**Background**

A specialist robot builder sells through dealers, who fit its machines into packaging lines. They ask for a mid-size pick-and-place delta robot that hangs over a belt and moves and turns light goods. Controller and servo drives are in an existing cabinet.

**Goals**

- Working space 1,100 mm in diameter and 250 mm high.
- Payload 3 kg, gripper included, lifted at 100 m/s² in the middle of the working space.
- The tool turns 360° each way at 1,800°/s, with 12 N m continuous.
- If power fails, the arms stay up. One person can then free each arm to move it by hand.
- If control is lost, the moving parts meet end stops at full speed without damage.
- A dealer replaces worn joints on site with hand tools, and restores the zero positions with simple gauges.

**Constraints**

- 200 robots a year.
- Mass up to 80 kg, with points for a hoist.
- The overhead frame has three level faces, 120° apart. Each has two M16 threads, 65 mm apart, whose middle lies 311 mm from the robot's axis.
- Above these faces, 120 mm of height is free within 250 mm of the axis.
- The body without its arms fits a circle of 950 mm, so that robots can hang side by side.
- Tool face to ISO 9409-1-31.5-4-M5.
- Supply 230 V and 3.4 kW for the motors, and 24 V. The cabinet's leads unplug at the robot.
- Dry hall at 5 to 40 °C, two shifts a day, no wash-down. Nothing may drip on the goods.
- The builder is a machining and assembly shop. Its mills have short travel, and its deburring trough takes only small pieces.

# The design

## What the working space asks

The platform must reach 550 mm off the axis at every height. I put the working space 650 to 900 mm below the upper joint of the tool shaft. The farthest corner then lies 1,125 mm from the opposite shoulder, measured to the rod's lower ball.

The main load is 3 kg × (100 + 10) m/s² = 330 N. The other load cases are tool torque, an arm running into its stop, and all three arms running away together.

## Arms and the fourth axis

Shoulders sit on R200, with upper arms of 350 mm and rods of 850 mm. Six rods in three parallel pairs keep the platform level.

| Choice | Taken | Alternative | Why it loses |
|---|---|---|---|
| Rod length | 850 mm: elbow 45° from straight at the far corner | 800 mm | 26° from straight, so control of the platform weakens |
| Tool drive | On the frame, with a telescopic shaft | On the platform | Adds 2.4 kg to a 3 kg payload, and a moving cable |
| Rod tube | Carbon fibre 16 × 12, 100 g | Aluminium, same size | 173 g each |
| Rod joints | Dry acetal cups on steel balls | Greased rod ends | Grease above the goods |
| Height of the tool drive | Hung 56 mm under the top plate | Directly under it | Its cap would rise 142 mm above the frame faces; 120 is free |
| Top plate | Steel, 20 mm | Aluminium, 29 mm for equal stiffness | Half the mass, but thicker; this plate doesn't move and 80 kg allows steel |

Each shoulder motor and reducer lie in line, tangent to the shoulder circle. Three covers over them stay within 840 mm.

## Torque at the shoulders

In the middle of the working space an arm hangs 11° down and its rods lean 35°. Each newton of lift per arm then needs 0.39 N m, so the payload takes 330 / 3 × 0.39 = 43 N m.

- **Motor:** 1 kW, 3.2 N m at 3,000 rpm. Through 20:1 this gives 64 N m before losses, and 900°/s.
- **Reserve:** the 180 N m peak leaves 137 N m for arms, rods, platform and rotors.
- **Arm joint:** seven M6 on a 50 mm circle hold 7 × 9 kN × 0.15 × 25 mm = 236 N m by friction.
- **Bearings:** the reducer's own preloaded output bearings carry the arm.
- **Brake:** 3.2 × 20 = 64 N m. The payload asks for about 4 N m at rest in the middle.

The upper arm is milled from billet, 50 mm wide, with 3.5 mm ribs and a 4 mm floor on the reducer's side.

## A shaft that bends and stretches

The shaft must span 650 mm at the top centre and √(550² + 900²) = 1,055 mm at the lower edge. A size 15 ball spline in a carbon tube gives 644 to 1,060 mm.

At the upper edge the cardan joints bend atan(550 / 650) = 40°. The drive's 36 N m peak becomes 36 / cos 40° = 47 N m in the telescope. The spline bears 86 N m at rest; its dynamic 48 N m governs its life. With bearing centres about 30 mm apart, each needle cup sees 47 / 0.03 = 1.6 kN against 2.6 kN static. Level ends and yokes in phase cancel the joints' speed error.

The 400 W motor gives 1.27 × 10 = 12.7 N m and 1,800°/s.

## Ball joints without grease

Hardened 16 mm balls run in turned acetal cups. The cups face their partner rod, and two springs at each end of a pair pull them on. Each spring stretches 16 mm: 30 + 16 × 5.2 = 113 N, so 226 N a pair. A thin lip holds a rod until its springs are hooked on. I estimate 23 MPa in the acetal at the lowest corner, still to be tested.

## Where the motion ends

Urethane buffers stop each arm 1° past its range of 45° up and 96° down. The telescope has a buffer each way, limited to 5 kN because two needle cups share the blow.

## Pieces for 200 robots a year

| Pieces | Material | Process and what it asks |
|---|---|---|
| Top plate | S355 | Plasma cut; only the bracket seats are face-milled |
| Mounting pads | S355 | Laser cut |
| Drive brackets, tool drive plate, upper arms, platform | 6061 | Milled; the long arms have their edges chamfered on the mill |
| Rod sockets, pillars, bearing retainer | 6061 | Turned |
| Yokes, tube end, sleeve, nut housing | 7075 | Turned; forks and tenons milled |
| Tool flange, drive stub, stop posts; crosses | 42CrMo4, nickel plated | Turned; milled |
| Ball studs; stop washer | 420; 303 stainless | Turned; balls hardened and ground |
| Cups, spools, guide ring, cable bushes | Acetal | Turned |
| Slot walls, cover hooks; socket panel | 5052; S235 | Laser cut and bent |
| Covers, centre panel | ABS V0 | Vacuum formed and routed; draft and rounded edges |
| Side panels | ABS | Laser cut, bent hot |
| Cap, connector hood | PC-ABS V0 | Moulded; 2.5 mm walls |
| Battery lid; cover inserts | PA12; brass | Printed; turned |

Motors, reducers, spline, bearings, carbon tubes, springs and the arms' buffers are bought. The telescope's two buffers are cut from urethane (TPU) tube, and the distribution board is FR4.

## No cable moves

All four motors stand on the frame. Two circular sockets at the back take the cabinet's leads, one for the motors' power, the other for 24 V and signals. A board inside one cover feeds encoders and brakes. Three buttons underneath release the brakes one by one; they need 24 V. If the cabinet's supply fails, a battery pack, not in the model yet, plugs into the signal socket instead.

## Building and servicing it

1. Each shoulder drive is built on its bracket with stops and arm, then hung under the plate on dowels.
2. The tool drive follows on three pillars, then the free walls, board, sockets and hood.
3. The tool shaft is closed on the bench. It goes in with four M5 at the top and one M6 at the platform, all from below.
4. Rods snap onto their balls and the springs are hooked on.
5. The robot is bolted up with one M16 through each pad, and the covers slide on.

A worn cup is pushed out through a hole in its socket. A 6 mm pin sets each arm's zero and a 4 mm pin the tool's.

## Check against the brief

- **Working space:** met. The telescope has 6 mm to spare at the top and 5 mm at the lower edge; the lowest arm angle is 95.9° of 96°.
- **3 kg at 100 m/s² in the middle:** to be tested. At the worst place and direction I estimate only 53 m/s².
- **Tool turn:** speed and range met; only the controller limits the range. Continuous 12 N m is to be tested, since it leaves 5% for reducer losses.
- **Arms stay up:** met. At the lower edge one arm bears all of the 3 + 5 kg and a slight pull from the other two: 80 N × 0.37 m = 30 N m, and a few more for its own weight. Its brake holds 64 N m.
- **Arms freed by hand:** met once the battery pack is added to the parts. The brakes have no release but the buttons, which are dead if the 24 V supply fails too. A fused 24 V battery pack of 1.2 Ah, kept on its charger, then takes the place of the cabinet's signal lead. One brake draws 0.33 A and the board about 0.15 A, so it lasts 1.2 / 0.48 = 2.5 hours. The socket is on top, so one may need a step to reach it.
- **End stops at full speed:** missed while a drive still pushes. By estimate the upper arm stop takes full speed, the lower one 54% with payload, and the telescope 59% with all arms together. That counts the buffers alone: the arm stops' 9 to 10.5 kN also load the shoulder reducers' bearings, and the halted platform loads the rods' spring-held cups; both must be worked out before release. A faster runaway costs the cardan joints. The servo drives themselves therefore cap the arms at 480°/s, 53% of their 900°/s, which slows the picks. At 480°/s the lower stop has hardly anything left for a drive that still pushes. How much lower the cap must lie is to be tested; the model has 480°/s. The telescope's 5 kN also passes through the tool reducer's bearings, which is still to be tested. At the lower edge it pulls 31° off upright, so 2.6 kN act sideways on the spindle, 40 mm above its upper bearing. A pair of 7904 would see about 7 kN there and bears 4.2 kN. The 7204 pair has its load centres 30 mm apart: it sees 2.6 × 70 / 30 = 6.1 kN and bears 7 kN. With its larger hub it adds 0.2 kg to the 5 kg that move with the tool.
- **Site service:** met for the ball joints and the zero positions. To be tested for the cardan joints: the tube and spindle yokes must be warmed to free their retaining compound, and the spline yoke is pressed onto its shaft. If hand tools don't part them, these fits must change.
- **Mass:** met, 70 kg estimated of 80 kg, with three lifting eyes.
- **Frame and height:** met, 86 of 120 mm above the faces.
- **Body circle:** met, 840 of 950 mm.
- **Short mills:** open. An arm is 412 mm long, and the top plate reaches 331 mm from its middle; the builder must be asked for his travel.
- **Tool face:** met for threads, recess, pin and outside. The zero pin needs a rim of 63 mm, on which a tool couldn't centre, so the face stands 4 mm proud of it with the standard's 40 mm outside. The rim behind stays 4.5 mm thick.
- **Supply:** plugs met, power to be tested. At full speed the motors' rated output alone would be 3 × 1 + 0.4 = 3.4 kW, with their losses on top. With the arms capped at 480°/s it is 3 × 0.53 + 0.4 = 2.0 kW, which leaves 1.4 kW for losses. But three arms at 180 N m and that speed take 3 × 1.5 = 4.5 kW, so the drives must limit or store such peaks; how is to be worked out.
- **Two shifts at 40 °C:** to be tested. There is no fan, and covered motors may not hold full torque; they would then need a fan or a lower torque limit. The life of spline, needle cups and ball cups must be worked out from the dealers' pick cycle.
- **No drips:** to be tested. Ball joints are dry, and reducers and needle cups sealed, but the spline shaft's grease film is open. Should it shed any, the shaft needs a bellows.

design.py (build123d, millimetres) builds the pieces and their assembly, and ends with product, the parts list, where each made piece names the folder of its shop programs. Its other words: bodies: what moves as one, the first standing still; joins: how the copies of a body hold; joints: a tree, each at 0 in the pose drawn; stops: copies that meet at the end of a range; loops: pins that close a linkage; couples: gears, screws, belts and cables; springs: their two ends; order: each copy with the way it comes from, and how far; show: about six seconds of the product at work; stands: false if it is held, hung or bolted down; mounted: what a wall, door or bench holds; part_of: the larger machine; carries: the load of its use; yearly: how many are made in a year; spec: the ratings, loads, sizes and flows of such a product; drives: what moves each axis; tools: tool points with their payload; harnesses: wires and cables with their ends, holds and runs, cut to length; tolerances: datums, sizes and fits that matter, by piece. Part 1 of 4:

FILE: design.py
"""Four-axis pick-and-place delta robot, 1,100 mm working diameter, 3 kg payload."""
import math
from functools import cache

from build123d import *


def polar(radius, angle):
    return radius * math.cos(math.radians(angle)), radius * math.sin(math.radians(angle))


def ring(diameter, count, start=0):
    """Places on a bolt circle."""
    return [polar(diameter / 2, start + 360 * k / count) for k in range(count)]


def turned_by(point, angle):
    """A point or direction turned about z."""
    c, s = polar(1, angle)
    return (point[0] * c - point[1] * s, point[0] * s + point[1] * c, *point[2:])


# ---- Skeleton. Heights in the body count from the shoulder axes. At each arm, x runs outward and y along the shoulder axis toward the motor.
ARM_ANGLES = (180, 300, 60)
SHOULDER_R, UPPER_ARM, FOREARM, WRIST_R, BALL_SPAN = 200, 350, 850, 55, 90
ARM_RAISED, ARM_UP, ARM_DOWN, OVERTRAVEL = 4, 45, 96, 1
ELBOW_OUT, ELBOW_UP = polar(UPPER_ARM, ARM_RAISED)
ROD_LEAN = math.degrees(math.asin((SHOULDER_R + ELBOW_OUT - WRIST_R) / FOREARM))
PLATFORM_Z = ELBOW_UP - polar(FOREARM, ROD_LEAN)[0]
UPPER_CROSS_Z = 55
LOWER_CROSS_UP, FLANGE_DOWN = 40, 41
SHOULDER_Z = FLANGE_DOWN - PLATFORM_Z
SHAFT_LENGTH = UPPER_CROSS_Z - PLATFORM_Z - LOWER_CROSS_UP

# ---- Metric screws
PITCH = {3: 0.5, 4: 0.7, 5: 0.8, 6: 1, 8: 1.25, 10: 1.5, 12: 1.75, 16: 2}
TAP_DRILL = {3: 2.5, 4: 3.3, 5: 4.2, 6: 5, 8: 6.8, 10: 8.5, 12: 10.2}
CLEARANCE = {3: 3.4, 4: 4.5, 5: 5.5, 6: 6.6, 8: 9, 10: 11, 12: 13, 16: 17.5}
COUNTERBORE = {5: 10, 6: 11, 10: 18}
CAP_HEAD = {3: 5.5, 4: 7, 5: 8.5, 6: 10, 8: 13, 10: 16, 12: 18, 16: 24}
HEX_KEY = {3: 2.5, 4: 3, 5: 4, 6: 5, 8: 6, 10: 8, 12: 10, 16: 14}
LEAD_IN, DOWEL_SLIP, DOWEL_PRESS, PILOT_PLAY = 0.5, 0.03, 0.02, 0.02

# ---- Top plate, in the frame of a lug
PLATE_Z, PLATE_T, PLATE_R = 163, 20, 165
SEAT_DEPTH, SEAT_MARGIN, SEAT_CORNER = 0.5, 3, 7.5  # milled for the drive brackets
SEAT_Z = PLATE_Z + SEAT_DEPTH
PLATE_TOP = PLATE_Z + PLATE_T
PLATE_CHAMFER = 0.8  # leaves 0.3 where the plasma cut runs 0.5 under
LUG_ANGLE, LUG_END, LUG_W, LUG_CORNER, LUG_BLEND = 17.5, 329, 90, 8, 30
PAD_L, PAD_W, PAD_T, PAD_R, PAD_SCREW_SPAN = 38, 92, 5, 311, 24
LUG_SIDE = -42.5  # beside the arm; it flares out under the pad
LUG_FLARE, LUG_TIP, LUG_TAPER = [(299, LUG_SIDE), (310, -PAD_W / 2)], [(LUG_END, -PAD_W / 2), (LUG_END, LUG_W / 2)], [(300, LUG_W / 2), (115, 108)]
LUG_OUTLINE = [(100, LUG_SIDE), *LUG_FLARE, *LUG_TIP, *LUG_TAPER]
MOUNT_SPAN = 65
EYE_AT, EYE_TURN = (202, 16), 42.5
PLATE_BORE = 96
SHALLOW_SINK, DEEP_SINK = 6, 11
CABLE_HOLES, CABLE_HOLE_D, BUSH_BORE = [(70, 66), (28, 67)], 36, 32
BUSH_BARB, BUSH_PLAY, BUSH_NOSE, BUSH_FINGERS, BUSH_SLIT, BUSH_SLIT_L = 0.5, 0.4, 4, 8, 4, 18
EARTH_AT = (42, 93)

# ---- Drive bracket and stops; x inward, y up, z toward the motor
SLOT_HALF, WALL_T = 34, 2
BRACKET_Y = SLOT_HALF + WALL_T
BRACKET_W, BRACKET_TOE, BRACKET_WEB, BRACKET_T = 120, 76, 16, 48
BRACKET_OUTLINE = [(-BRACKET_W / 2, SEAT_Z), (-BRACKET_W / 2, -64), (BRACKET_TOE, -78), (BRACKET_TOE, 0), (BRACKET_W / 2, 30), (BRACKET_W / 2, SEAT_Z)]
BRACKET_HEAD, BRACKET_RIB, BRACKET_RIB_FROM, BRACKET_CORNER = 32, 10, 70, 10
BRACKET_SCREWS = [(x, z) for x in (-46, 46) for z in (12, 36)]
BRACKET_DOWELS, BRACKET_DOWEL_D = [(-22, 24), (22, 24)], 8
BRACKET_THREAD, BRACKET_DOWEL_DEPTH = 19, 14
WALL_SCREWS = [(67, -12), (44, 82), (10, 75)]
# Each stop is a urethane buffer of 90 Shore A, loaded along its axis and free to bulge. Its post's foot tips at 750 N m, and gets 380 at most.
# The upper one is near the working space: an arm at full speed with platform and 3 kg (60 to 78 J) presses it 15 to 17 mm, with 8 to 9 kN.
# The lower one lies past the farthest corner of the working space: it takes 58 J, there 54% of full speed with 3 kg, in 11 mm with 10.5 kN.
BUFFER_D, BUFFER_LENGTHS, BUFFER_CROWN, BUFFER_STUD = 40, (50, 30), 1.5, 12
STOP_REACH = (78, 57)  # along the arm, where its back and its belly meet their buffers, each over a rib
STOP_D, STOP_H, STOP_FOOT_T, STOP_FACE, STOP_SEAT_D, STOP_SEAT_DEPTH, STOP_SCREW_BAY = 50, 58, 10, 11, 20, 4, 22
STOP_DOWEL_AT, STOP_DOWEL_D, STOP_DOWEL_L = 17.5, 6, 14
ZERO_PIN_AT, ZERO_PIN_D = (48, 48), 6  # a gauge pin through bracket and arm holds the arm level while its encoder is set

# ---- Drives: flange-output planetary reducers of sizes 90 and 64, servo motors of frames 80 and 60; z from the output face toward the motor
SHOULDER_DRIVE = dict(ratio=20, output=63, recess=31.5, circle=50, screw=6, holes=8, dowel=6, pilot=90, seat=30, flange=118, flange_t=7, ring=109, ring_screw=5,
                      body=95, length=108, frame=80, motor_pilot=70, motor_circle=90, motor_screw=6, motor_flange=8, shaft=19, shaft_l=35,
                      collar=46, stator=95, rotor=44, brake=33, encoder=28, encoder_d=66)
TOOL_DRIVE = dict(ratio=10, output=40, recess=20, circle=31.5, screw=5, holes=4, dowel=0, pilot=64, seat=20, flange=86, flange_t=4, ring=79, ring_screw=4,
                  body=70, length=78, frame=60, motor_pilot=50, motor_circle=70, motor_screw=5, motor_flange=7, shaft=14, shaft_l=30,
                  collar=40, stator=76, rotor=32, brake=0, encoder=24, encoder_d=56)
CLAMP_BACK = 11  # the hub's clamp screw, before the motor's face
POWER_SOCKET, ENCODER_SOCKET = (52, 22, 80), (45, 20, 15)  # mouths, on the stator and the encoder
TOOL_POWER_LEAD, TOOL_ENCODER_LEAD = (38, 0, 50), (-38, 0, 6)

# ---- Upper arm: x along it, y up, z from the closed side to the open one
ARM_W, ARM_TIP_W, ARM_HUB_R, ARM_NOSE_R = 50, 44, 50, 12
ARM_BACK = [(75, 64), (208, 58), (356, 22)]
ARM_BELLY = [(75, -25.5), (204, -0.5), (339, 5.5)]
ARM_HUB_ANGLES = (108, -63)
ARM_STEP = [(322, -14), (336, 42)]
ARM_TIP = [*ARM_STEP, *[(UPPER_ARM + 30, y) for _, y in ARM_STEP[::-1]]]
ARM_NOSE_FROM, ARM_TIP_CORNER, ARM_TIP_CHAMFER = 16, 6, 1.5
ARM_RIM, ARM_RIB, ARM_FLOOR, ARM_CORNER = 3.5, 3.5, 4, 4.2
ARM_RIBS = [((88, 63), (30, 22)), ((104, -17), (30, 28)), ((92, 63), (106, -19)), ((110, -17), (169, 62)), ((175, 62), (198, -3)),
            ((200, -1), (254, 50)), ((255, 50), (291, 6)), ((291, 7), (330, 25))]
ARM_STOP_RIB = ((60, -32), (38, 20))  # behind the lower buffer
ARM_LATTICE_FROM, ARM_LATTICE_TO, ARM_RING_R = 15, 322, 38
ARM_TIP_POCKET, ARM_TIP_POCKET_D, ARM_TIP_POCKET_DEPTH = (319, 13.5), 8, 30
ARM_WELL_D, ARM_WEB, ARM_PILOT_DEPTH, ARM_EYE_D, ARM_DOWEL_DEPTH = 66, 10, 3, 20, 8
# The dowel is pressed to the floor of its hole in the bare arm; its diamond head slips 6 into the reducer's H7 hole of 7. The vent also takes a drift.
ARM_DOWEL_L, ARM_DOWEL_HEAD, ARM_DOWEL_LAND, ARM_DOWEL_VENT = 14, 6.5, 2, 3
OUTPUT_Y = ARM_W / 2 - ARM_PILOT_DEPTH

# ---- Ball joints and forearms
BALL_D, STUD_NECK, STUD_BLEND, STUD_COLLAR, STUD_COLLAR_L, STUD_THREAD = 16, 8, 3, 13, 8, 12
STUD_L = (BALL_SPAN - ARM_TIP_W) / 2
STUD_RELIEF, STUD_RELIEF_D, STUD_FLATS, STUD_FLATS_L = 2.5, 6.4, 11, 11
STUD_TAPPED = 14
SOCKET_HEAD, SOCKET_NECK, SOCKET_D, SOCKET_TAPER, SOCKET_L = 26, 18, 20, 22, 60
SOCKET_RAMP, SOCKET_RAMP_R, SOCKET_MOUTH, PUSH_HOLE = (15, 30), 6, 0.8, 5
SPIGOT_L, BOND_GAP, SOCKET_BORE, SOCKET_BORE_DEPTH = 30, 0.1, 7, 40
CUP_D, CUP_L, CUP_POINT, CUP_PRESS, CUP_PLAY = 19, 5.5, 118, 0.08, 0.14  # the press closes the play to 0.06
CUP_LEAD_IN, CUP_RELIEF_D, CUP_RELIEF = 0.3, 5, 8.2
CUP_LIP, CUP_LIP_D = 1.35, 17  # once pressed in, its throat is 0.17 under the ball: it keeps a rod on with 90 N until the springs are hooked
ROD_D, ROD_BORE = 16, 12  # the wall bears the springs' pull 30 from each ball
SPOOL_AT, SPOOL_OUT, SPOOL_D, SPOOL_W, SPOOL_CORE, SPOOL_VEE, SPOOL_ROOT_R = 30, 17.5, 14, 9, 9, 80, 1.15
SPOOL_PIN, SPOOL_PIN_L, SPOOL_PIN_THREAD, SPOOL_PLAY = 5, 45, 8, 0.1
SPOOL_INWARD = 1.5
SPRING_SPAN = BALL_SPAN - 2 * SPOOL_INWARD
# Two springs seat each pair of cups with 226 N. At the edge of the working space a rod's 420 N then loads the acetal with 14 MPa, its 650 N at the
# lowest corner with 23 MPa, and the lip not at all.
SPRING_WIRE, SPRING_D, SPRING_BODY = 2.2, 14, 71

# ---- Platform and spindle; z from the plane of the balls
HUB_D, HUB_DOWN, BAR, BAR_CHAMFER, NECK_W, NECK_BLEND = 68, 31.5, 14, 3, 24, 5.5
HUB_CONE_TO, HUB_CONE_BLEND = 49, 6
BEARING_BORE, BEARING_D, BEARING_W, BEARING_Z = 20, 47, 14, -29  # a preloaded pair of 7204 back to back, load centres 30 apart
BEARING_TOP = BEARING_Z + 2 * BEARING_W
LIP_BORE, RETAINER_D, RETAINER_Z, RETAINER_T, RETAINER_CIRCLE, RETAINER_THREAD = 40, 64, 3, 5, 55, 9
TAKE_UP = 0.8  # left under both clamps of the pair, whose matched rings may be 0.5 narrower together
FLANGE_D, FLANGE_T = 63, 8.5
FLANGE_STEP_D, FLANGE_STEP = 40, 4  # the outside of the ISO face, on which a tool can centre
FLANGE_CIRCLE, FLANGE_RECESS, FLANGE_RECESS_DEPTH, FLANGE_DOWEL = 31.5, 20, 4, 5  # ISO 9409-1-31.5-4-M5
SPINDLE_SHOULDER, SPINDLE_SCREW_L = 25, 35
TOOL_ZERO_R, TOOL_ZERO_D, TOOL_ZERO_DEPTH = 27.5, 4, 7  # a gauge pin through the flange into the platform sets axis 4

# ---- Cardan joints; z from the middle of the cross toward the hub. Bent 40 degrees, they raise the drive's 36 N m peak to 47 N m in the telescope.
YOKE_D, YOKE_W, YOKE_BASE_D, YOKE_HUB_D = 40, 38, 30, 25
YOKE_FLOOR, YOKE_BASE, YOKE_END = 22, 27, 34
EAR_R, EAR_GAP, EAR_STEP, EAR_ROOT_GAP, EAR_ROOT_R = 8, 22, 12, 19, 3
CROSS_W, CROSS_T, CROSS_CHAMFER, CROSS_LEAD_IN, TRUNNION_D, TRUNNION_L, TRUNNION_PRESS = 19.6, 12, 3, 0.3, 6, 16, 0.03
# BK0609, which carries 1.6 kN at that peak. In an R6 bore of light metal it leaves an h5 trunnion 0.01 to 0.03 of play.
NEEDLE_CUP_D, NEEDLE_CUP_L, NEEDLE_PRESS, NEEDLE_PLAY = 10, 9, 0.02, 0.02
SEAL_CORD = 1.5  # an O-ring on each trunnion, squeezed by a fifth between the cross and the cup's mouth
CROSS_PIN_BORE, YOKE_KEY_HOLE = 4.8, 6  # a 4 mm key reaches each yoke's screw through its joint, which then comes off alone
# A tenon slides into its yoke's slot by hand. Medium retaining compound fills the play, so the axis reverses without backlash; it lets go when warmed.
TENON_SLOT, TENON_PLAY, TENON_DEPTH, TENON_GAP = 10, 0.03, 6, 0.2  # 30 MPa on the flanks at rated torque
TENON_W = TENON_SLOT - TENON_PLAY
TENON_PILOT_D, TENON_PILOT_L = 9, 2
SPINDLE_YOKE_END, SPINDLE_RECESS, SPINDLE_SLOT_DEPTH = LOWER_CROSS_UP - BEARING_TOP, 2.6, 9.6
SPLINE_HUB_D, SPLINE_HUB_END, SQUARE, SQUARE_L = 22, 40, 10, 17.5
YOKE_FLANGE_D, YOKE_FLANGE_SCREWS, YOKE_SPIGOT_D, YOKE_SPIGOT_L = 58, ring(49, 4, 45), 16, 3

# ---- Telescope; z from the lower cross
TUBE_D, TUBE_BORE, TUBE_SEAT = 24, 21, 25
TUBE_END_D, TUBE_END_FLOOR, TUBE_END_TOP = 27, 38, 65
SLEEVE_D, SLEEVE_FROM = 30, 478
SLEEVE_L, SLEEVE_FLANGE_T, SLEEVE_LIP, SLEEVE_LIP_D, SLEEVE_VENT, SLEEVE_VENT_AT = 93, 7, 2, 21.2, 3, 35
HOUSING_D, HOUSING_PLAY, HOUSING_FROM, HOUSING_WEB, HOUSING_EYE, HOUSING_FLANGE_T = 27, 0.04, 520, 3, 14.5, 4
HOUSING_FLANGE_D, HOUSING_SCREWS = 50, ring(39, 6)  # six M4 hold 75 N m by friction
SPLINE_D, SPLINE_TIP, NUT_D, NUT_L = 13.6, 96, 23, 65  # ball spline of size 15 with the long nut
KEY_W, KEY_H, KEY_L, KEYWAY_DEPTH = 3.5, 3.5, 20, 2
# The shaft's free end runs in the tube on a split ring, which keeps the lower buffer 1.2 off the bore; air passes through the ring's gap.
STOP_WASHER_D, STOP_WASHER_T, STOP_WASHER_RECESS, STOP_WASHER_LIP_D, STOP_WASHER_LIP = 19, 4, 4, 18, 1.2
GUIDE_D, GUIDE_BORE, GUIDE_L, GUIDE_GAP, GUIDE_FLOAT = 20.8, 17, 5, 6, 0.1
# The controller's limit on the tool's height, with its braking ramp, ends the travel of all three arms together. Behind it the telescope has a
# urethane buffer each way (lower 60 Shore D, upper 90 Shore A), with room to give 15 and to bulge. Each takes 37 J, which is the three drives
# with platform and 3 kg at 59% of full speed, with the 5 kN that the needle cups bear.
SLIDE_BUFFER_L, DOWN_BUFFER_D, DOWN_BUFFER_BORE, UP_BUFFER_D, UP_BUFFER_BORE, UP_BUFFER_SEAT = 42, 18, 13, 40, 28, 4
NUT_Z = HOUSING_FROM + HOUSING_WEB
HOUSING_SPIGOT = SLEEVE_FROM + SLEEVE_L - HOUSING_FROM
HOUSING_FACE, HOUSING_L = HOUSING_SPIGOT + HOUSING_FLANGE_T, HOUSING_WEB + NUT_L
SLIDE_IN = SHAFT_LENGTH - YOKE_BASE - SLIDE_BUFFER_L - HOUSING_FROM - HOUSING_FACE
SLIDE_OUT = HOUSING_FROM - SLIDE_BUFFER_L - STOP_WASHER_RECESS - SPLINE_TIP

# ---- Mount of the tool drive and centre panel
DRIVE_STUB_T, DRIVE_STUB_RIM = 5, 5
TOOL_OUTPUT_Z = UPPER_CROSS_Z + YOKE_BASE + DRIVE_STUB_T
TOOL_PLATE_D, TOOL_PLATE_T, TOOL_PLATE_SINK = 148, 12, 6.5
TOOL_PLATE_TOP = TOOL_OUTPUT_Z + TOOL_DRIVE["seat"]
PILLARS, PILLAR_D, PILLAR_THREAD = ring(124, 3, 30), 16, 16
PILLAR_L = PLATE_Z - TOOL_PLATE_TOP
BOWL_CROWN, BOWL_KNEE, BOWL_RIM = (74, 0), (134, -132), (185, -175)
BOWL_T, BOWL_CORNER, BOWL_KNEE_R, BOWL_HOLE = 2.1, 10, 20, 70
BOWL_NOTCH_FROM, BOWL_NOTCH_SIDES, BOWL_NOTCH_CORNER, BOWL_RELIEF = 118, (-38.5, 53.5), 5.5, 26
BOWL_SCREWS = ring(110, 3, 90)
BUTTON_ANGLES, BUTTON_HOLE = (-15, 0, 15), 12.2  # the brake release buttons, on the skirt midway between two arms

# ---- Covers; x along the middle of a lobe
LOBE_ANGLE = 60
COVER_RIM, COVER_KNEE, COVER_NOSE = 162, 279, 403
COVER_TOP, COVER_BOTTOM, NOSE_TOP, NOSE_BOTTOM = 160.5, -81, 88, -14
COVER_RIM_HALF, COVER_NOSE_HALF, CHEEK_R = 214, 119, 930
COVER_T, COVER_EDGE, COVER_CREASE, COVER_KNEE_R = 3, 8, 12, 60
COVER_DRAFT = 1
COVER_SLOPE = math.tan(math.radians(COVER_DRAFT))
COVER_SCALLOP_R, NOTCH_GAP, NOTCH_CORNER, COVER_DROP = 186, 2, 3.5, 14.5
COVER_INSERTS, INSERT_D, INSERT_FLANGE, INSERT_L = [(178, -64), (178, 130)], 9, 16, 9
HOOK_W, HOOK_DROP, HOOK_HEEL, HOOK_SCREW, HOOK_LEG, HOOK_TIP, HOOK_EYE = 24, 24, -42, -34, -19, 13, 18  # from an insert
PANEL_T, PANEL_CORNER, PANEL_KNEE_R, PANEL_EDGE = 3, 40, 100, 2
PANEL_OUTLINE = [(-131, -29), (23, -29), (112, 13), (112, 66), (-5, 116), (-131, 116)]

# ---- Slot walls, at an arm: distances from the centre and from the middle of the slot
WALL_FROM, WALL_TO, WALL_BEND_TO, WALL_BEND_R, WALL_BOTTOM = 120, 261.5, 259, 2, -77.55
WALL_TOP, WALL_RELIEF, WALL_HEEL, BACK_BOTTOM, BACK_GAP = PLATE_Z - 1, 3, 165, -34, 0.5
VENT_L, VENT_W, VENT_LEVELS = 44, 4, range(84, 155, 10)
WALL_FOOT = [(190, 50), (222, 86), (WALL_BEND_TO, 65)]
WALL_HEAD = [(140, 46), (128, 50), (104, 92), (124, 145), (WALL_BEND_TO, 67)]
WALL_NUT, WALL_HEAD_SCREWS = (232, 68), [(140, 60), (118, 88)]
CLINCH_HOLE, STANDOFF_HOLE, STANDOFF_L, KEY_HOLE = 6.4, 4.2, 8, 14

# ---- Distribution board, on a free slot wall
BOARD_W, BOARD_H, BOARD_T, BOARD_AT = 70, 120, 1.6, (185, 55)
BOARD_HOLES = [(x, y) for x in (-30, 30) for y in (-55, 0, 55)]

# ---- Cap and connector hood; z from the top of the plate
CAP_R, CAP_TOP_R, CAP_H, CAP_EDGE, SHELL_T = 53, 48, 91, 7, 2.5
CAP_SCREWS, CAP_EAR_W, CAP_EAR_T = ring(122, 3, 112), 13, 3
NOSE_H, NOSE_KNEE = 85, 38
HOOD_EDGE, HOOD_COVE = SHELL_T, SHELL_T / 2  # radii of the outside and inside corners, which keep the wall even
NOSE_X, NOSE_TOP_X, NOSE_Y, NOSE_TOP_Y = (-21, 42), (-13, 39), -90, -68
HOOD_H, HOOD_BACK = 68, 118
BAY_R, BAY_LEAN = CAP_R + 1, 3.5  # the hood's edge round the cap, where the mould shuts on itself
HOOD_FOOT = [(20, -55), (73, -55), (106, -24), (106, HOOD_BACK), (-19.5, HOOD_BACK), (-19.5, 86), (20, 30)]
HOOD_ROOF = [(20, -48), (70, -48), (99, -20.76), (99, HOOD_BACK), (-19.5, HOOD_BACK), (-19.5, 86), (20, 30)]
HOOD_EARS = [((58, -62), 90), ((113, 66), 180), ((-26.5, 102), 0)]
HOOD_SCREWS = [at for at, _ in HOOD_EARS]
LID_X, LID_Z, LID_W, LID_H, LID_T, LID_SCREW_SPAN, LID_WINDOW = 11.5, 20, 56, 34, 2.5, 44, (32, 24)
LID_INSERT_D = 4.5
CELL_D, CELL_L = 14.5, 25  # ER14250
CLIP_W, CLIP_T, CLIP_OVER, CLIP_GRIP = 16, 1.4, 3.4, 0.08
SOCKET_PANEL_X, SOCKET_PANEL_W, SOCKET_PANEL_H, SOCKET_PANEL_T, SOCKET_PANEL_FOOT = 40, 110, 60, 3, 27
SOCKET_PANEL_Y = HOOD_BACK - SHELL_T - 1.5
SOCKET_PANEL_SCREWS = [(-42, -18), (42, -18)]
POWER_RECEPTACLE = dict(at=(30, 33), flange=38, screws=29.4, barrel=31.75, body=28.6, hole=32.5)  # MIL-DTL-5015 shell size 20
SIGNAL_RECEPTACLE = dict(at=(-37, 33), flange=30, screws=24, barrel=23, body=21, hole=23.5)  # M23; its plug (28 x 60) and cable pass beside the lifting eye
RECEPTACLES, RECEPTACLE_FLANGE_T, RECEPTACLE_BACK, RECEPTACLE_FRONT = (POWER_RECEPTACLE, SIGNAL_RECEPTACLE), 3, 10, 21
TIE_MOUNT_H, POWER_TIE, ENCODER_TIE = 8, (128, -23), (128, 20)
TIE_MOUNTS = ([(turned_by(POWER_TIE, a + LOBE_ANGLE), a + LOBE_ANGLE) for a in ARM_ANGLES]
              + [(turned_by(ENCODER_TIE, a + LOBE_ANGLE), a + LOBE_ANGLE) for a in ARM_ANGLES[::2]] + [((114, 22), 45)]
              + [(polar(81, a), a - 90) for a in (285, 175)])
TRUNK_MOUNTS = [(polar(65, a), a - 90) for a in (318, 198)]  # on the tool drive plate

UP = (Align.CENTER, Align.CENTER, Align.MIN)
DOWN = (Align.CENTER, Align.CENTER, Align.MAX)
CUT = Mode.SUBTRACT
FLIP = Rot(180, 0, 0)


# ---------------------------------------------------------------- shared features
def outline(points, plane=Plane.XY):
    """A sketch of one closed polygon."""
    with BuildSketch(plane) as sketch:
        with BuildLine():
            Polyline(*points, close=True)
        make_face()
    return sketch.sketch


def spin(points, mode=Mode.ADD):
    """Revolves a half section, given as (diameter, z), about z."""
    revolve(outline([(d / 2, z) for d, z in points], Plane.XZ), Axis.Z, mode=mode)


def barrel(diameter, start, end, places=((0, 0),), mode=Mode.ADD):
    """Cylinders along z."""
    with Locations(*[(x, y, min(start, end)) for x, y in places]):
        Cylinder(diameter / 2, abs(end - start), align=UP, mode=mode)


def bore(diameter, start, end, places=((0, 0),)):
    barrel(diameter, start, end, places, CUT)


def drilled_depth(size, thread):
    return thread + 3 * PITCH[size]


def blind_threads(size, thread, mouths):
    """Tapped blind holes that run down the z of each place."""
    with Locations(*mouths):
        Cylinder(size / 2, thread, align=DOWN, mode=CUT)
        Cylinder(TAP_DRILL[size] / 2, drilled_depth(size, thread), align=DOWN, mode=CUT)


def lead_in(diameter, *mouths, size=LEAD_IN):
    with Locations(*mouths):
        Cone(diameter / 2, diameter / 2 + size, size, align=DOWN, mode=CUT)


def cross_hole(diameter, z, length=60):
    with Locations((0, 0, z)):
        Cylinder(diameter / 2, length, rotation=(0, 90, 0), mode=CUT)


def hex_socket(across, top, depth):
    with BuildSketch(Plane.XY.offset(top)) as key:
        RegularPolygon(across / 2, 6, major_radius=False)
    extrude(key.sketch, -depth, mode=CUT)


def countersinks(size, depth, mouths):
    with Locations(*mouths):
        CounterSinkHole(CLEARANCE[size] / 2, 1.12 * size, depth, 90)


def near(vertices, *points):
    """The vertex next to each point."""
    return [vertices.sort_by_distance((*p, 0))[0] for p in points]


def at_arms(points, offset=0):
    """Points that repeat at each arm, in the frame of the body."""
    return [turned_by(p, a + offset) for a in ARM_ANGLES for p in points]


def tube(outside, inside, length):
    with BuildPart() as piece:
        barrel(outside, 0, length)
        bore(inside, 0, length)
    return piece.part


# ---------------------------------------------------------------- frame
MOUNT_HOLES = at_arms([(PAD_R, MOUNT_SPAN / 2), (PAD_R, -MOUNT_SPAN / 2)], LUG_ANGLE)
PAD_SCREWS = at_arms([(PAD_R, PAD_SCREW_SPAN / 2), (PAD_R, -PAD_SCREW_SPAN / 2)], LUG_ANGLE)
EYES = at_arms([EYE_AT], LUG_ANGLE)
PLATE_BRACKET_SCREWS = at_arms([(SHOULDER_R - x, BRACKET_Y + z) for x, z in BRACKET_SCREWS])
PLATE_DOWELS = at_arms([(SHOULDER_R - x, BRACKET_Y + z) for x, z in BRACKET_DOWELS])
PLATE_COVER_SCREWS, WALL_COVER_SCREWS = (at_arms([p], LOBE_ANGLE) for p in COVER_INSERTS)
PLATE_WALL_SCREWS = at_arms([(x, -y) for x, y in WALL_HEAD_SCREWS])
PLATE_PANEL_SCREWS = [(SOCKET_PANEL_X + x, SOCKET_PANEL_Y + y) for x, y in SOCKET_PANEL_SCREWS]
PLATE_M5_ABOVE = PAD_SCREWS + CAP_SCREWS + PLATE_PANEL_SCREWS + [EARTH_AT]
HOOK_SCREWS = [(x + HOOK_SCREW, y) for x, y in COVER_INSERTS]
PLATE_M5_BELOW = PLATE_WALL_SCREWS + at_arms(HOOK_SCREWS[:1], LOBE_ANGLE) + [at for at, _ in TIE_MOUNTS]
PLATE_COUNTERBORES = [(10, DEEP_SINK, PLATE_BRACKET_SCREWS), (6, DEEP_SINK, PILLARS), (5, SHALLOW_SINK, PLATE_COVER_SCREWS)]
PLATE_THREAD = 10


def plate_outline():
    with BuildSketch() as sketch:
        Circle(PLATE_R)
        for a in ARM_ANGLES:
            add(outline([turned_by(p, a + LUG_ANGLE) for p in LUG_OUTLINE]))
        fillet(near(sketch.vertices(), *at_arms(LUG_TIP, LUG_ANGLE)), LUG_CORNER)
        fillet(near(sketch.vertices(), *at_arms([(PLATE_R, LUG_SIDE), *LUG_FLARE, *LUG_TAPER], LUG_ANGLE)), LUG_BLEND)
    return sketch.sketch


def bracket_seats():
    with BuildSketch() as sketch:
        with Locations(*[Rot(0, 0, a) * Pos(SHOULDER_R, BRACKET_Y + BRACKET_T / 2) for a in ARM_ANGLES]):
            RectangleRounded(BRACKET_W + 2 * SEAT_MARGIN, BRACKET_T + 2 * SEAT_MARGIN, SEAT_CORNER)
    return sketch.sketch


def make_top_plate():
    with BuildPart() as plate:
        extrude(plate_outline(), PLATE_T)
        bore(PLATE_BORE, 0, PLATE_T)
        chamfer(plate.faces().filter_by(Axis.Z).edges(), PLATE_CHAMFER)
        extrude(bracket_seats(), SEAT_DEPTH, mode=CUT)
        bore(CABLE_HOLE_D, 0, PLATE_T, CABLE_HOLES)
        bore(CLEARANCE[16], 0, PLATE_T, MOUNT_HOLES)
        bore(10, 0, PLATE_T, EYES)
        bore(BRACKET_DOWEL_D + DOWEL_SLIP, 0, BRACKET_DOWEL_DEPTH, PLATE_DOWELS)
        for size, sink, places in PLATE_COUNTERBORES:
            with Locations(*[(*p, PLATE_T) for p in places]):
                CounterBoreHole(CLEARANCE[size] / 2, COUNTERBORE[size] / 2, sink, PLATE_T)
        bore(5, 0, PLATE_T, HOOD_SCREWS)
        blind_threads(5, PLATE_THREAD, [Pos(*p, PLATE_T) for p in PLATE_M5_ABOVE] + [Pos(*p) * FLIP for p in PLATE_M5_BELOW])
    return plate.part


def make_mounting_pad():
    with BuildPart() as pad:
        with BuildSketch():
            RectangleRounded(PAD_L, PAD_W, LUG_CORNER)
            with GridLocations(0, MOUNT_SPAN, 1, 2):
                Circle(CLEARANCE[16] / 2, mode=CUT)
        extrude(amount=PAD_T)
        with Locations((0, 0, PAD_T)), GridLocations(0, PAD_SCREW_SPAN, 1, 2):
            CounterSinkHole(CLEARANCE[5] / 2, 1.12 * 5, PAD_T, 90)
    return pad.part


def housing_ring(drive):
    return ring(drive["ring"], 8, 22.5)


@cache
def stop_frames():
    """How the two posts stand on the bracket, with x along their buffers: the arm meets these squarely, just past the ends of its range."""
    frames = []
    for reach, length, side, swing in zip(STOP_REACH, BUFFER_LENGTHS, (1, -1), (ARM_UP + OVERTRAVEL, -ARM_DOWN - OVERTRAVEL)):
        rim = lambda x: Vector((Edge.make_line((x, -200), (x, 200)) & arm_outline().face()).vertices().sort_by(lambda v: side * v.Y)[-1])
        slope = rim(reach + 1) - rim(reach - 1)
        outward = math.degrees(math.atan2(slope.Y, slope.X)) + 90 * side
        x, y, _ = turned_by(tuple(rim(reach) + polar(length - STOP_FACE, outward)), swing)
        frames.append(Pos(round(-x, 1), round(y, 1)) * Rot(0, 0, -round(outward + swing)) * FLIP)
    return frames


def stop_places(along=0):
    return [tuple((frame * Pos(along, 0)).position)[:2] for frame in stop_frames()]


BRACKET_ZERO = (-ZERO_PIN_AT[0], ZERO_PIN_AT[1])


def bracket_outline():
    with BuildSketch() as sketch:
        Polygon(*BRACKET_OUTLINE, align=None)
        fillet(near(sketch.vertices(), *BRACKET_OUTLINE[1:-1]), BRACKET_CORNER)
    return sketch.sketch


def bracket_head():
    """The seat under the plate, with a rib down each side and a bay for the head of the upper stop's screw."""
    with BuildSketch() as head:
        with Locations((0, SEAT_Z)):
            Rectangle(BRACKET_W, SEAT_Z - BRACKET_RIB_FROM, align=(Align.CENTER, Align.MAX))
        with Locations((0, SEAT_Z - BRACKET_HEAD)):
            Rectangle(BRACKET_W - 2 * BRACKET_RIB, SEAT_Z, align=(Align.CENTER, Align.MAX), mode=CUT)
        fillet(head.vertices().group_by(Axis.Y)[1], BRACKET_CORNER)
        with Locations(stop_places()[0]):
            Circle(STOP_SCREW_BAY / 2, mode=CUT)
    return head.sketch


def make_drive_bracket():
    with BuildPart() as bracket:
        extrude(bracket_outline(), BRACKET_WEB)
        extrude(bracket_head(), BRACKET_T)
        bore(SHOULDER_DRIVE["pilot"], 0, BRACKET_WEB)
        lead_in(SHOULDER_DRIVE["pilot"], (0, 0, BRACKET_WEB))
        bore(5, 0, BRACKET_WEB, housing_ring(SHOULDER_DRIVE) + WALL_SCREWS)
        bore(CLEARANCE[12], 0, BRACKET_WEB, stop_places())
        bore(STOP_SEAT_D, 0, STOP_SEAT_DEPTH, stop_places())
        bore(STOP_DOWEL_D - DOWEL_PRESS, 0, BRACKET_WEB, stop_places(STOP_DOWEL_AT))
        bore(ZERO_PIN_D, 0, BRACKET_WEB, [BRACKET_ZERO])
        on_seat = lambda x, z: Pos(x, SEAT_Z, z) * Rot(-90, 0, 0)
        blind_threads(10, BRACKET_THREAD, [on_seat(*p) for p in BRACKET_SCREWS])
        with Locations(*[on_seat(*p) for p in BRACKET_DOWELS]):
            Cylinder((BRACKET_DOWEL_D - DOWEL_PRESS) / 2, BRACKET_DOWEL_DEPTH, align=DOWN, mode=CUT)
    return bracket.part


STOP_SPIGOT_D, STOP_SPIGOT_END, STOP_DOWEL_HOLE = STOP_SEAT_D - PILOT_PLAY, LEAD_IN - STOP_SEAT_DEPTH, STOP_DOWEL_D + 0.3
STOP_PROFILE = [(STOP_SPIGOT_D - 2 * LEAD_IN, STOP_SPIGOT_END), (STOP_SPIGOT_D, STOP_SPIGOT_END + LEAD_IN), (STOP_SPIGOT_D, 0), (STOP_D, 0), (STOP_D, STOP_H)]


def make_stop_post():
    """A round foot with an upright for the buffer. An M12 screw draws it on from behind the bracket, and a dowel turns it toward the arm."""
    with BuildPart() as post:
        spin([(12, STOP_SPIGOT_END), *STOP_PROFILE, (12, STOP_H)])
        with Locations((-STOP_FACE, 0, STOP_FOOT_T)):
            Box(STOP_D, STOP_D, STOP_H, align=(Align.MIN, Align.CENTER, Align.MIN), mode=CUT)
        cross_hole(8, BRACKET_Y)
        bore(STOP_DOWEL_HOLE, 0, STOP_FOOT_T, [(STOP_DOWEL_AT, 0)])
    return post.part


TOOL_PLATE_M5 = BOWL_SCREWS + [at for at, _ in TRUNK_MOUNTS]


def make_tool_drive_plate():
    with BuildPart() as plate:
        barrel(TOOL_PLATE_D, 0, TOOL_PLATE_T)
        bore(TOOL_DRIVE["pilot"], 0, TOOL_PLATE_T)
        lead_in(TOOL_DRIVE["pilot"], (0, 0, TOOL_PLATE_T))
        bore(4, 0, TOOL_PLATE_T, housing_ring(TOOL_DRIVE))
        bore(5, 0, TOOL_PLATE_T, TOOL_PLATE_M5)
        with Locations(*[Pos(*p) * FLIP for p in PILLARS]):
            CounterBoreHole(CLEARANCE[6] / 2, COUNTERBORE[6] / 2, TOOL_PLATE_SINK, TOOL_PLATE_T)
    return plate.part


def make_pillar():
    with BuildPart() as pillar:
        barrel(PILLAR_D, 0, PILLAR_L)
        blind_threads(6, PILLAR_THREAD, [Pos(0, 0, PILLAR_L), FLIP])
    return pillar.part


# ---------------------------------------------------------------- arms
@cache
def arm_outline():
    back_root, belly_root = (polar(ARM_HUB_R, a) for a in ARM_HUB_ANGLES)
    nose = lambda angle: Vector(UPPER_ARM, 0) + polar(ARM_NOSE_R, angle)
    with BuildSketch() as sketch:
        with BuildLine():
            back, belly = ThreePointArc(*ARM_BACK), ThreePointArc(*ARM_BELLY)
            TangentArc(back @ 0, back_root, tangent=-(back % 0))
            TangentArc(belly @ 0, belly_root, tangent=-(belly % 0))
            ThreePointArc(back_root, (-ARM_HUB_R, 0), belly_root)
            Line(back @ 1, nose(ARM_NOSE_FROM))
            ThreePointArc(nose(ARM_NOSE_FROM), nose(-90), nose(170))
            Line(nose(170), belly @ 1)
        make_face()
        fillet(near(sketch.vertices(), ARM_BACK[2]), ARM_TIP_CORNER)
        offset(amount=ARM_CORNER)  # out and back in: leaves the cutter's radius in the throat behind the nose
        offset(amount=-ARM_CORNER)
    return sketch.sketch


def arm_tip_edge():
    """The chamfered edge round the nose and the end face; the chamfer runs out along a tangent at both ends."""
    with BuildLine() as edge:
        nose = CenterArc((UPPER_ARM, 0), ARM_NOSE_R, ARM_NOSE_FROM - 150, 150)
        Line(nose @ 0 - (nose % 0) * 7, nose @ 0)
        end_face = Line(nose @ 1, nose @ 1 + (nose % 1) * 16.5)
        corner = JernArc(end_face @ 1, end_face % 1, ARM_TIP_CORNER, 40)
        Line(corner @ 1, corner @ 1 + (corner % 1) * 8)
    return edge.wire()


@cache
def arm_pockets():
    """The triangles between the crossed ribs."""
    with BuildSketch() as lattice:
        add(arm_outline())
        offset(amount=-ARM_RIM - ARM_CORNER)
        with Locations((ARM_LATTICE_FROM + ARM_CORNER, 0)):
            Rectangle(ARM_LATTICE_TO - ARM_LATTICE_FROM - 2 * ARM_CORNER, 200, align=(Align.MIN, Align.CENTER), mode=Mode.INTERSECT)
        Circle(ARM_RING_R + ARM_CORNER, mode=CUT)
        for start, end in [*ARM_RIBS, ARM_STOP_RIB]:
            SlotCenterPoint((Vector(start) + Vector(end)) / 2, end, ARM_RIB + 2 * ARM_CORNER, mode=CUT)
    with BuildSketch() as pockets:
        add([face for face in lattice.faces() if face.area > 10])
        offset(amount=ARM_CORNER)
    return pockets.sketch


def output_screws(drive):
    """The tapped holes of a reducer's output flange; a dowel takes the first place."""
    return ring(drive["circle"], drive["holes"])[bool(drive["dowel"]):]


ARM_SCREWS = [(-x, y) for x, y in output_screws(SHOULDER_DRIVE)]
ARM_DOWEL = (-SHOULDER_DRIVE["circle"] / 2, 0)
ARM_WELL_FLOOR, ARM_DOWEL_FLOOR = ARM_WEB - OUTPUT_Y, ARM_DOWEL_DEPTH - OUTPUT_Y


def make_upper_arm():
    half = ARM_W / 2
    with BuildPart() as arm:
        extrude(arm_outline(), half, both=True)
        for side in (1, -1):
            extrude(outline(ARM_TIP, Plane.XY.offset(side * ARM_TIP_W / 2)), half, dir=(0, 0, side), mode=CUT)
            bevel = [(-ARM_TIP_CHAMFER - 1, 1), (1, 1), (1, -ARM_TIP_CHAMFER - 1)]
            sweep(outline([(UPPER_ARM + ARM_NOSE_R + x, side * (ARM_TIP_W / 2 + z)) for x, z in bevel], Plane.XZ), arm_tip_edge(), mode=CUT)
        extrude(Pos(0, 0, half) * arm_pockets(), ARM_W - ARM_FLOOR, dir=(0, 0, -1), mode=CUT)
        bore(ARM_TIP_POCKET_D, half, half - ARM_TIP_POCKET_DEPTH, [ARM_TIP_POCKET])
        bore(ARM_WELL_D, half, ARM_WELL_FLOOR)
        bore(SHOULDER_DRIVE["output"], -half, -OUTPUT_Y)
        lead_in(SHOULDER_DRIVE["output"], Pos(0, 0, -half) * FLIP)
        bore(ARM_EYE_D, -half, half)
        bore(CLEARANCE[6], -half, half, ARM_SCREWS)
        bore(ZERO_PIN_D, -half, ARM_FLOOR - half, [ZERO_PIN_AT])
        bore(SHOULDER_DRIVE["dowel"] - DOWEL_PRESS, -half, ARM_DOWEL_FLOOR, [ARM_DOWEL])
        bore(ARM_DOWEL_VENT, -half, ARM_WELL_FLOOR, [ARM_DOWEL])
        blind_threads(8, STUD_TAPPED, [Pos(UPPER_ARM, 0, ARM_TIP_W / 2), Pos(UPPER_ARM, 0, -ARM_TIP_W / 2) * FLIP])
    return arm.part


STUD_THROAT = math.degrees(math.acos((STUD_NECK / 2 + STUD_BLEND) / (BALL_D / 2 + STUD_BLEND)))
STUD_BLEND_AT = Vector(polar(BALL_D / 2 + STUD_BLEND, -STUD_THROAT))


def stud_section():
    """Half section of a ball stud about the middle of its ball; the thread points down."""
    ball, collar = BALL_D / 2, STUD_COLLAR / 2
    relief, end = -STUD_L - STUD_RELIEF, -STUD_L - STUD_THREAD
    with BuildSketch(Plane.XZ) as sketch:
        with BuildLine():
            head = ThreePointArc((0, ball), (ball, 0), polar(ball, -STUD_THROAT))
            cove = ThreePointArc(head @ 1, STUD_BLEND_AT + (-STUD_BLEND, 0), STUD_BLEND_AT + polar(STUD_BLEND, 200))
            Polyline(cove @ 1, (collar, STUD_COLLAR_L - STUD_L), (collar, -STUD_L), (STUD_RELIEF_D / 2, -STUD_L), (STUD_RELIEF_D / 2, relief),
                     (4, relief), (4, end + 0.8), (3.2, end), (0, end), (0, ball))
        make_face()
    return sketch.sketch


def make_ball_stud():
    """The ball is whole; a spanner takes the two flats on the collar."""
    with BuildPart() as stud:
        revolve(stud_section(), Axis.Z)
        with Locations((0, 0, -STUD_L)), GridLocations(0, STUD_FLATS + STUD_COLLAR, 1, 2):
            Box(STUD_COLLAR, STUD_COLLAR, STUD_FLATS_L, align=UP, mode=CUT)
    return stud.part


def socket_section():
    head, neck, shank, spigot = SOCKET_HEAD / 2, SOCKET_NECK / 2, SOCKET_D / 2, ROD_BORE / 2 - BOND_GAP
    end = SOCKET_L + SPIGOT_L
    with BuildSketch(Plane.XZ) as sketch:
        with BuildLine():
            dome = ThreePointArc((0, -head), (head, 0), (neck, math.sqrt(head ** 2 - neck ** 2)))
            Polyline(dome @ 1, (shank, SOCKET_TAPER), (shank, SOCKET_L - 1), (shank - 1, SOCKET_L), (spigot, SOCKET_L),
                     (spigot, end - LEAD_IN), (spigot - LEAD_IN, end), (0, end), (0, -head))
        make_face()
    return sketch.sketch


def socket_relief():
    """What is cut from the side that faces the stud: a flat just past the ball's middle, and a ramp."""
    foot, top = Vector(SOCKET_MOUTH, SOCKET_RAMP[0]), Vector(SOCKET_D / 2, SOCKET_RAMP[1])
    beyond = foot + (top - foot) * 3
    with BuildSketch(Plane.YZ) as sketch:
        Polygon((SOCKET_MOUTH, -SOCKET_HEAD), (beyond.X, -SOCKET_HEAD), beyond, foot, align=None)
        fillet(near(sketch.vertices(), (foot.X, foot.Y)), SOCKET_RAMP_R)
    return sketch.sketch


CUP_DRILL = CUP_D - 0.5
CUP_TIP = CUP_L + CUP_DRILL / 2 / math.tan(math.radians(CUP_POINT / 2))


def make_rod_socket():
    """About the middle of its ball; the shank points up, the seat opens toward +y."""
    with BuildPart() as socket:
        revolve(socket_section(), Axis.Z)
        extrude(socket_relief(), SOCKET_HEAD, both=True, mode=CUT)
        mouth = [(0, SOCKET_MOUTH), (CUP_D / 2 + CUP_LEAD_IN, SOCKET_MOUTH), (CUP_D / 2, SOCKET_MOUTH - CUP_LEAD_IN)]
        revolve(outline([*mouth, (CUP_D / 2, -CUP_L), (CUP_DRILL / 2, -CUP_L), (0, -CUP_TIP)]), Axis.Y, mode=CUT)
        Cylinder(PUSH_HOLE / 2, 2 * SOCKET_HEAD, rotation=(90, 0, 0), mode=CUT)
        with Locations((0, SPOOL_INWARD)):
            cross_hole(SPOOL_PIN - DOWEL_PRESS, SPOOL_AT)
        bore(SOCKET_BORE, SOCKET_L + SPIGOT_L, SOCKET_L + SPIGOT_L - SOCKET_BORE_DEPTH)
    return socket.part


CUP_BACK_D = 4
CUP_BACK = CUP_TIP - (CUP_TIP - CUP_L) * CUP_BACK_D / CUP_DRILL
CUP_BORE, CUP_FACE = BALL_D + CUP_PLAY, CUP_LEAD_IN - SOCKET_MOUTH
CUP_PROFILE = [(CUP_BACK_D, CUP_BACK), (CUP_DRILL, CUP_L), (CUP_D + CUP_PRESS, CUP_L - LEAD_IN)]
CUP_MOUTH = [(CUP_LIP_D, -CUP_LIP), (CUP_LIP_D, CUP_FACE), (CUP_D + CUP_PRESS, CUP_FACE)]


def make_ball_cup():
    """About the middle of its ball, mouth down. The socket backs it to just past the middle."""
    with BuildPart() as cup:
        spin([(0, CUP_BACK), *CUP_PROFILE, *CUP_MOUTH[::-1], (0, -CUP_LIP)])
        Sphere(CUP_BORE / 2, mode=CUT)
        bore(CUP_RELIEF_D, 0, CUP_RELIEF)
    return cup.part


SPOOL_FOOT = SOCKET_D / 2 + SPOOL_PLAY - SPOOL_OUT


def spool_groove():
    """A vee whose round root fits the spring's wire."""
    apex = SPOOL_CORE / 2 + SPOOL_ROOT_R - SPOOL_ROOT_R / math.sin(math.radians(SPOOL_VEE / 2))
    with BuildSketch(Plane.XZ) as sketch:
        Polygon((apex, 0), *[Vector(apex, 0) + polar(SPOOL_W, side * SPOOL_VEE / 2) for side in (-1, 1)], align=None)
        fillet(near(sketch.vertices(), (apex, 0)), SPOOL_ROOT_R)
    return sketch.sketch


def make_spring_spool():
    """Turns on its pin with the spring's hook; z from the middle of the groove, away from the rod."""
    half = SPOOL_W / 2
    with BuildPart() as spool:
        spin([(0, SPOOL_FOOT), (SPOOL_CORE, SPOOL_FOOT), (SPOOL_CORE, -half), (SPOOL_D, -half), (SPOOL_D, half - LEAD_IN), (SPOOL_D - 2 * LEAD_IN, half), (0, half)])
        revolve(spool_groove(), Axis.Z, mode=CUT)
        bore(SPOOL_PIN + SPOOL_PLAY, SPOOL_FOOT, half)
    return spool.part


# ---------------------------------------------------------------- platform
def platform_outline():
    with BuildSketch() as sketch:
        Circle(HUB_D / 2)
        with PolarLocations(WRIST_R, 3):
            Rectangle(BAR, ARM_TIP_W)
            Rectangle(WRIST_R, NECK_W, align=(Align.MAX, Align.CENTER))
        roots = [(x, side * NECK_W / 2) for x in (HUB_D / 2, WRIST_R - BAR / 2) for side in (1, -1)]
        fillet(near(sketch.vertices(), *at_arms(roots, 180)), NECK_BLEND)
    return sketch.sketch


def platform_underside():
    """What is turned away under the three arms, leaving a gusset on each."""
    with BuildSketch(Plane.XZ) as sketch:
        Polygon((HUB_D / 2 + 0.5, -HUB_DOWN), (2 * WRIST_R, -HUB_DOWN), (2 * WRIST_R, -BAR / 2), (HUB_CONE_TO, -BAR / 2), align=None)
        fillet(near(sketch.vertices(), (HUB_CONE_TO, -BAR / 2)), HUB_CONE_BLEND)
    return sketch.sketch


PLATFORM_STUDS = [Rot(0, 0, a) * Pos(WRIST_R, side * ARM_TIP_W / 2) * Rot(-90 * side, 0, 0) for a in (0, 120, 240) for side in (1, -1)]
RETAINER_SCREWS = ring(RETAINER_CIRCLE, 3)

def make_platform():
    with BuildPart() as platform:
        extrude(Pos(0, 0, -HUB_DOWN) * platform_outline(), HUB_DOWN + BAR / 2)
        revolve(platform_underside(), Axis.Z, mode=CUT)
        chamfer([e for e in platform.edges().filter_by(GeomType.LINE) if abs(e.length - ARM_TIP_W) < 0.01], BAR_CHAMFER)
        bore(BEARING_D, BEARING_Z, BAR / 2)
        bore(LIP_BORE, -HUB_DOWN, BEARING_Z)
        bore(RETAINER_D + 1, RETAINER_Z, BAR / 2)
        lead_in(BEARING_D, (0, 0, RETAINER_Z))
        bore(TOOL_ZERO_D, -HUB_DOWN, TOOL_ZERO_DEPTH - HUB_DOWN, [(TOOL_ZERO_R, 0)])
        blind_threads(3, RETAINER_THREAD, [Pos(*p, RETAINER_Z) for p in RETAINER_SCREWS])
        blind_threads(8, STUD_TAPPED, PLATFORM_STUDS)
    return platform.part


RETAINER_TOP = RETAINER_Z + RETAINER_T
RETAINER_PROFILE = [(BEARING_D - 1.05, BEARING_TOP), (BEARING_D - 0.05, BEARING_TOP + LEAD_IN), (BEARING_D - 0.05, RETAINER_Z + TAKE_UP),
                    (RETAINER_D, RETAINER_Z + TAKE_UP), (RETAINER_D, RETAINER_TOP)]


def make_bearing_retainer():
    """Its spigot clamps the outer rings; its flange never seats."""
    with BuildPart() as retainer:
        spin([(LIP_BORE, BEARING_TOP), *RETAINER_PROFILE, (LIP_BORE, RETAINER_TOP)])
        with Locations(*[(*p, RETAINER_TOP) for p in RETAINER_SCREWS]):
            CounterSinkHole(CLEARANCE[3] / 2, 1.12 * 3, RETAINER_T, 90)
    return retainer.part


def spigot_profile(bore_d, shoulder, tip):
    """A pilot for a bore, from its tip back to the shoulder."""
    diameter = bore_d - PILOT_PLAY
    return [(diameter - 2 * LEAD_IN, tip), (diameter, tip + math.copysign(LEAD_IN, shoulder - tip)), (diameter, shoulder)]


def tenon_flats(start, end):
    """Leaves a tenon along y, a close slip fit in its yoke's slot."""
    with Locations((0, 0, min(start, end))), GridLocations(TENON_W + YOKE_D, 0, 2, 1):
        Box(YOKE_D, YOKE_D, abs(end - start), align=UP, mode=CUT)


JOURNAL_TOP, SPINDLE_TOP = (BEARING_TOP + depth - TAKE_UP for depth in (SPINDLE_RECESS, SPINDLE_SLOT_DEPTH))
SPINDLE_SCREW_Z = LOWER_CROSS_UP - YOKE_FLOOR - SPINDLE_SCREW_L
SPINDLE_PROFILE = [(BEARING_BORE - 2 * LEAD_IN, SPINDLE_TOP), (BEARING_BORE, SPINDLE_TOP - LEAD_IN), (BEARING_BORE, BEARING_Z),
                   (SPINDLE_SHOULDER, BEARING_Z), (SPINDLE_SHOULDER, FLANGE_T - FLANGE_DOWN), (FLANGE_D - 2, FLANGE_T - FLANGE_DOWN),
                   (FLANGE_D, FLANGE_T - FLANGE_DOWN - 1), (FLANGE_D, FLANGE_STEP - FLANGE_DOWN), (FLANGE_STEP_D, FLANGE_STEP - FLANGE_DOWN),
                   (FLANGE_STEP_D, LEAD_IN - FLANGE_DOWN), (FLANGE_STEP_D - 2 * LEAD_IN, -FLANGE_DOWN)]
FLANGE_SCREWS = ring(FLANGE_CIRCLE, 4, 45)
FLANGE_DOWEL_AT, FLANGE_ZERO_AT = (0, FLANGE_CIRCLE / 2), (0, TOOL_ZERO_R)  # at zero, both point at the first arm


def make_tool_flange():
    """The spindle with the ISO 9409-1 face. One screw from below draws its tenon into the yoke and clamps the bearings' inner rings."""
    with BuildPart() as spindle:
        spin([(CLEARANCE[6], SPINDLE_TOP), *SPINDLE_PROFILE, (CLEARANCE[6], -FLANGE_DOWN)])
        tenon_flats(JOURNAL_TOP, SPINDLE_TOP)
        bore(COUNTERBORE[6], -FLANGE_DOWN, SPINDLE_SCREW_Z)
        bore(FLANGE_RECESS, -FLANGE_DOWN, FLANGE_RECESS_DEPTH - FLANGE_DOWN)
        lead_in(FLANGE_RECESS, Pos(0, 0, -FLANGE_DOWN) * FLIP)
        for diameter, places in ((5, FLANGE_SCREWS), (FLANGE_DOWEL, [FLANGE_DOWEL_AT]), (TOOL_ZERO_D, [FLANGE_ZERO_AT])):
            bore(diameter, -FLANGE_DOWN, FLANGE_T - FLANGE_DOWN, places)
    return spindle.part


# ---------------------------------------------------------------- tool shaft
YOKE_CONE = [(YOKE_BASE_D, YOKE_BASE), (YOKE_D, EAR_R)]
FLANGE_YOKE_PROFILE = [*spigot_profile(YOKE_SPIGOT_D, YOKE_BASE, YOKE_BASE + YOKE_SPIGOT_L), (YOKE_FLANGE_D, YOKE_BASE), (YOKE_FLANGE_D, YOKE_FLOOR), (YOKE_D, YOKE_FLOOR)]
SPLINE_YOKE_PROFILE = [(SPLINE_HUB_D - 2 * LEAD_IN, SPLINE_HUB_END), (SPLINE_HUB_D, SPLINE_HUB_END - LEAD_IN), (SPLINE_HUB_D, YOKE_BASE + UP_BUFFER_SEAT),
                       *spigot_profile(UP_BUFFER_BORE, YOKE_BASE, YOKE_BASE + UP_BUFFER_SEAT), (YOKE_D, YOKE_BASE)]
TUBE_YOKE_PROFILE = [(YOKE_HUB_D, YOKE_END), *YOKE_CONE]
SPINDLE_YOKE_PROFILE = [(YOKE_HUB_D, SPINDLE_YOKE_END), *TUBE_YOKE_PROFILE]


def fork(profile, arched=False):
    """The turned body of a yoke, cut to two ears on the x axis."""
    spin([(0, profile[0][1]), *profile, (YOKE_D, -EAR_R), (0, -EAR_R)])
    with BuildSketch(Plane.YZ) as beside_ears:
        Rectangle(2 * YOKE_D, 2 * YOKE_FLOOR)
        SlotCenterPoint((0, YOKE_FLOOR), (0, 0), 2 * EAR_R, mode=CUT)
    extrude(beside_ears.sketch, YOKE_D, both=True, mode=CUT)
    with GridLocations(YOKE_W + YOKE_D, 0, 2, 1):
        Box(YOKE_D, YOKE_D, 2 * YOKE_FLOOR, mode=CUT)
    with BuildSketch(Plane.XZ) as between_ears:
        Rectangle(EAR_ROOT_GAP, 2 * YOKE_FLOOR)
        if arched:
            fillet(between_ears.vertices(), EAR_ROOT_R)
        Rectangle(EAR_GAP, 2 * EAR_STEP)
    extrude(between_ears.sketch, YOKE_D, both=True, mode=CUT)
    cross_hole(NEEDLE_CUP_D - NEEDLE_PRESS, 0)
    lead_in(NEEDLE_CUP_D - NEEDLE_PRESS, *[Rot(0, 90 * side, 0) * Pos(0, 0, YOKE_W / 2) for side in (1, -1)])


def make_flange_yoke():
    """The top of the tool shaft; four screws from below hold it on the drive stub."""
    with BuildPart() as yoke:
        fork(FLANGE_YOKE_PROFILE)
        bore(CLEARANCE[5], YOKE_FLOOR, YOKE_BASE, YOKE_FLANGE_SCREWS)
        bore(YOKE_KEY_HOLE, YOKE_FLOOR, YOKE_BASE + YOKE_SPIGOT_L)
    return yoke.part


def make_spline_yoke():
    """Pressed on the square of the spline shaft, and drawn against its shoulder by a screw."""
    with BuildPart() as yoke:
        fork(SPLINE_YOKE_PROFILE)
        Box(SQUARE, SQUARE, SPLINE_HUB_END, align=UP, mode=CUT)
    return yoke.part


def tenon_slot(floor, mouth):
    """Across a yoke's hub along y, with a lead-in down each flank."""
    half, flare = TENON_SLOT / 2, SPINDLE_RECESS + 1
    side = [(half, floor), (half, mouth - LEAD_IN), (half + LEAD_IN + flare, mouth + flare)]
    extrude(outline([*side, *[(-x, z) for x, z in side[::-1]]], Plane.XZ), YOKE_D, both=True, mode=CUT)


def make_tube_yoke():
    with BuildPart() as yoke:
        fork(TUBE_YOKE_PROFILE, arched=True)
        tenon_slot(YOKE_END - TENON_DEPTH, YOKE_END)
        bore(TENON_PILOT_D, YOKE_END, YOKE_END - TENON_DEPTH - TENON_PILOT_L)
        countersinks(6, YOKE_END, [Pos(0, 0, YOKE_FLOOR) * FLIP])
    return yoke.part


def make_spindle_yoke():
    """Its hub centres on the spindle's journal and bears on the upper inner ring."""
    with BuildPart() as yoke:
        fork(SPINDLE_YOKE_PROFILE, arched=True)
        tenon_slot(SPINDLE_YOKE_END - SPINDLE_SLOT_DEPTH, SPINDLE_YOKE_END - SPINDLE_RECESS)
        bore(BEARING_BORE + PILOT_PLAY, SPINDLE_YOKE_END, SPINDLE_YOKE_END - SPINDLE_RECESS)
        bore(6, YOKE_FLOOR, SPINDLE_YOKE_END)
    return yoke.part


CROSS_MOUTHS = [Rot(0, 0, a) * Pos(CROSS_W / 2, 0) * Rot(0, 90, 0) for a in range(0, 360, 90)] + [Pos(0, 0, CROSS_T / 2)]
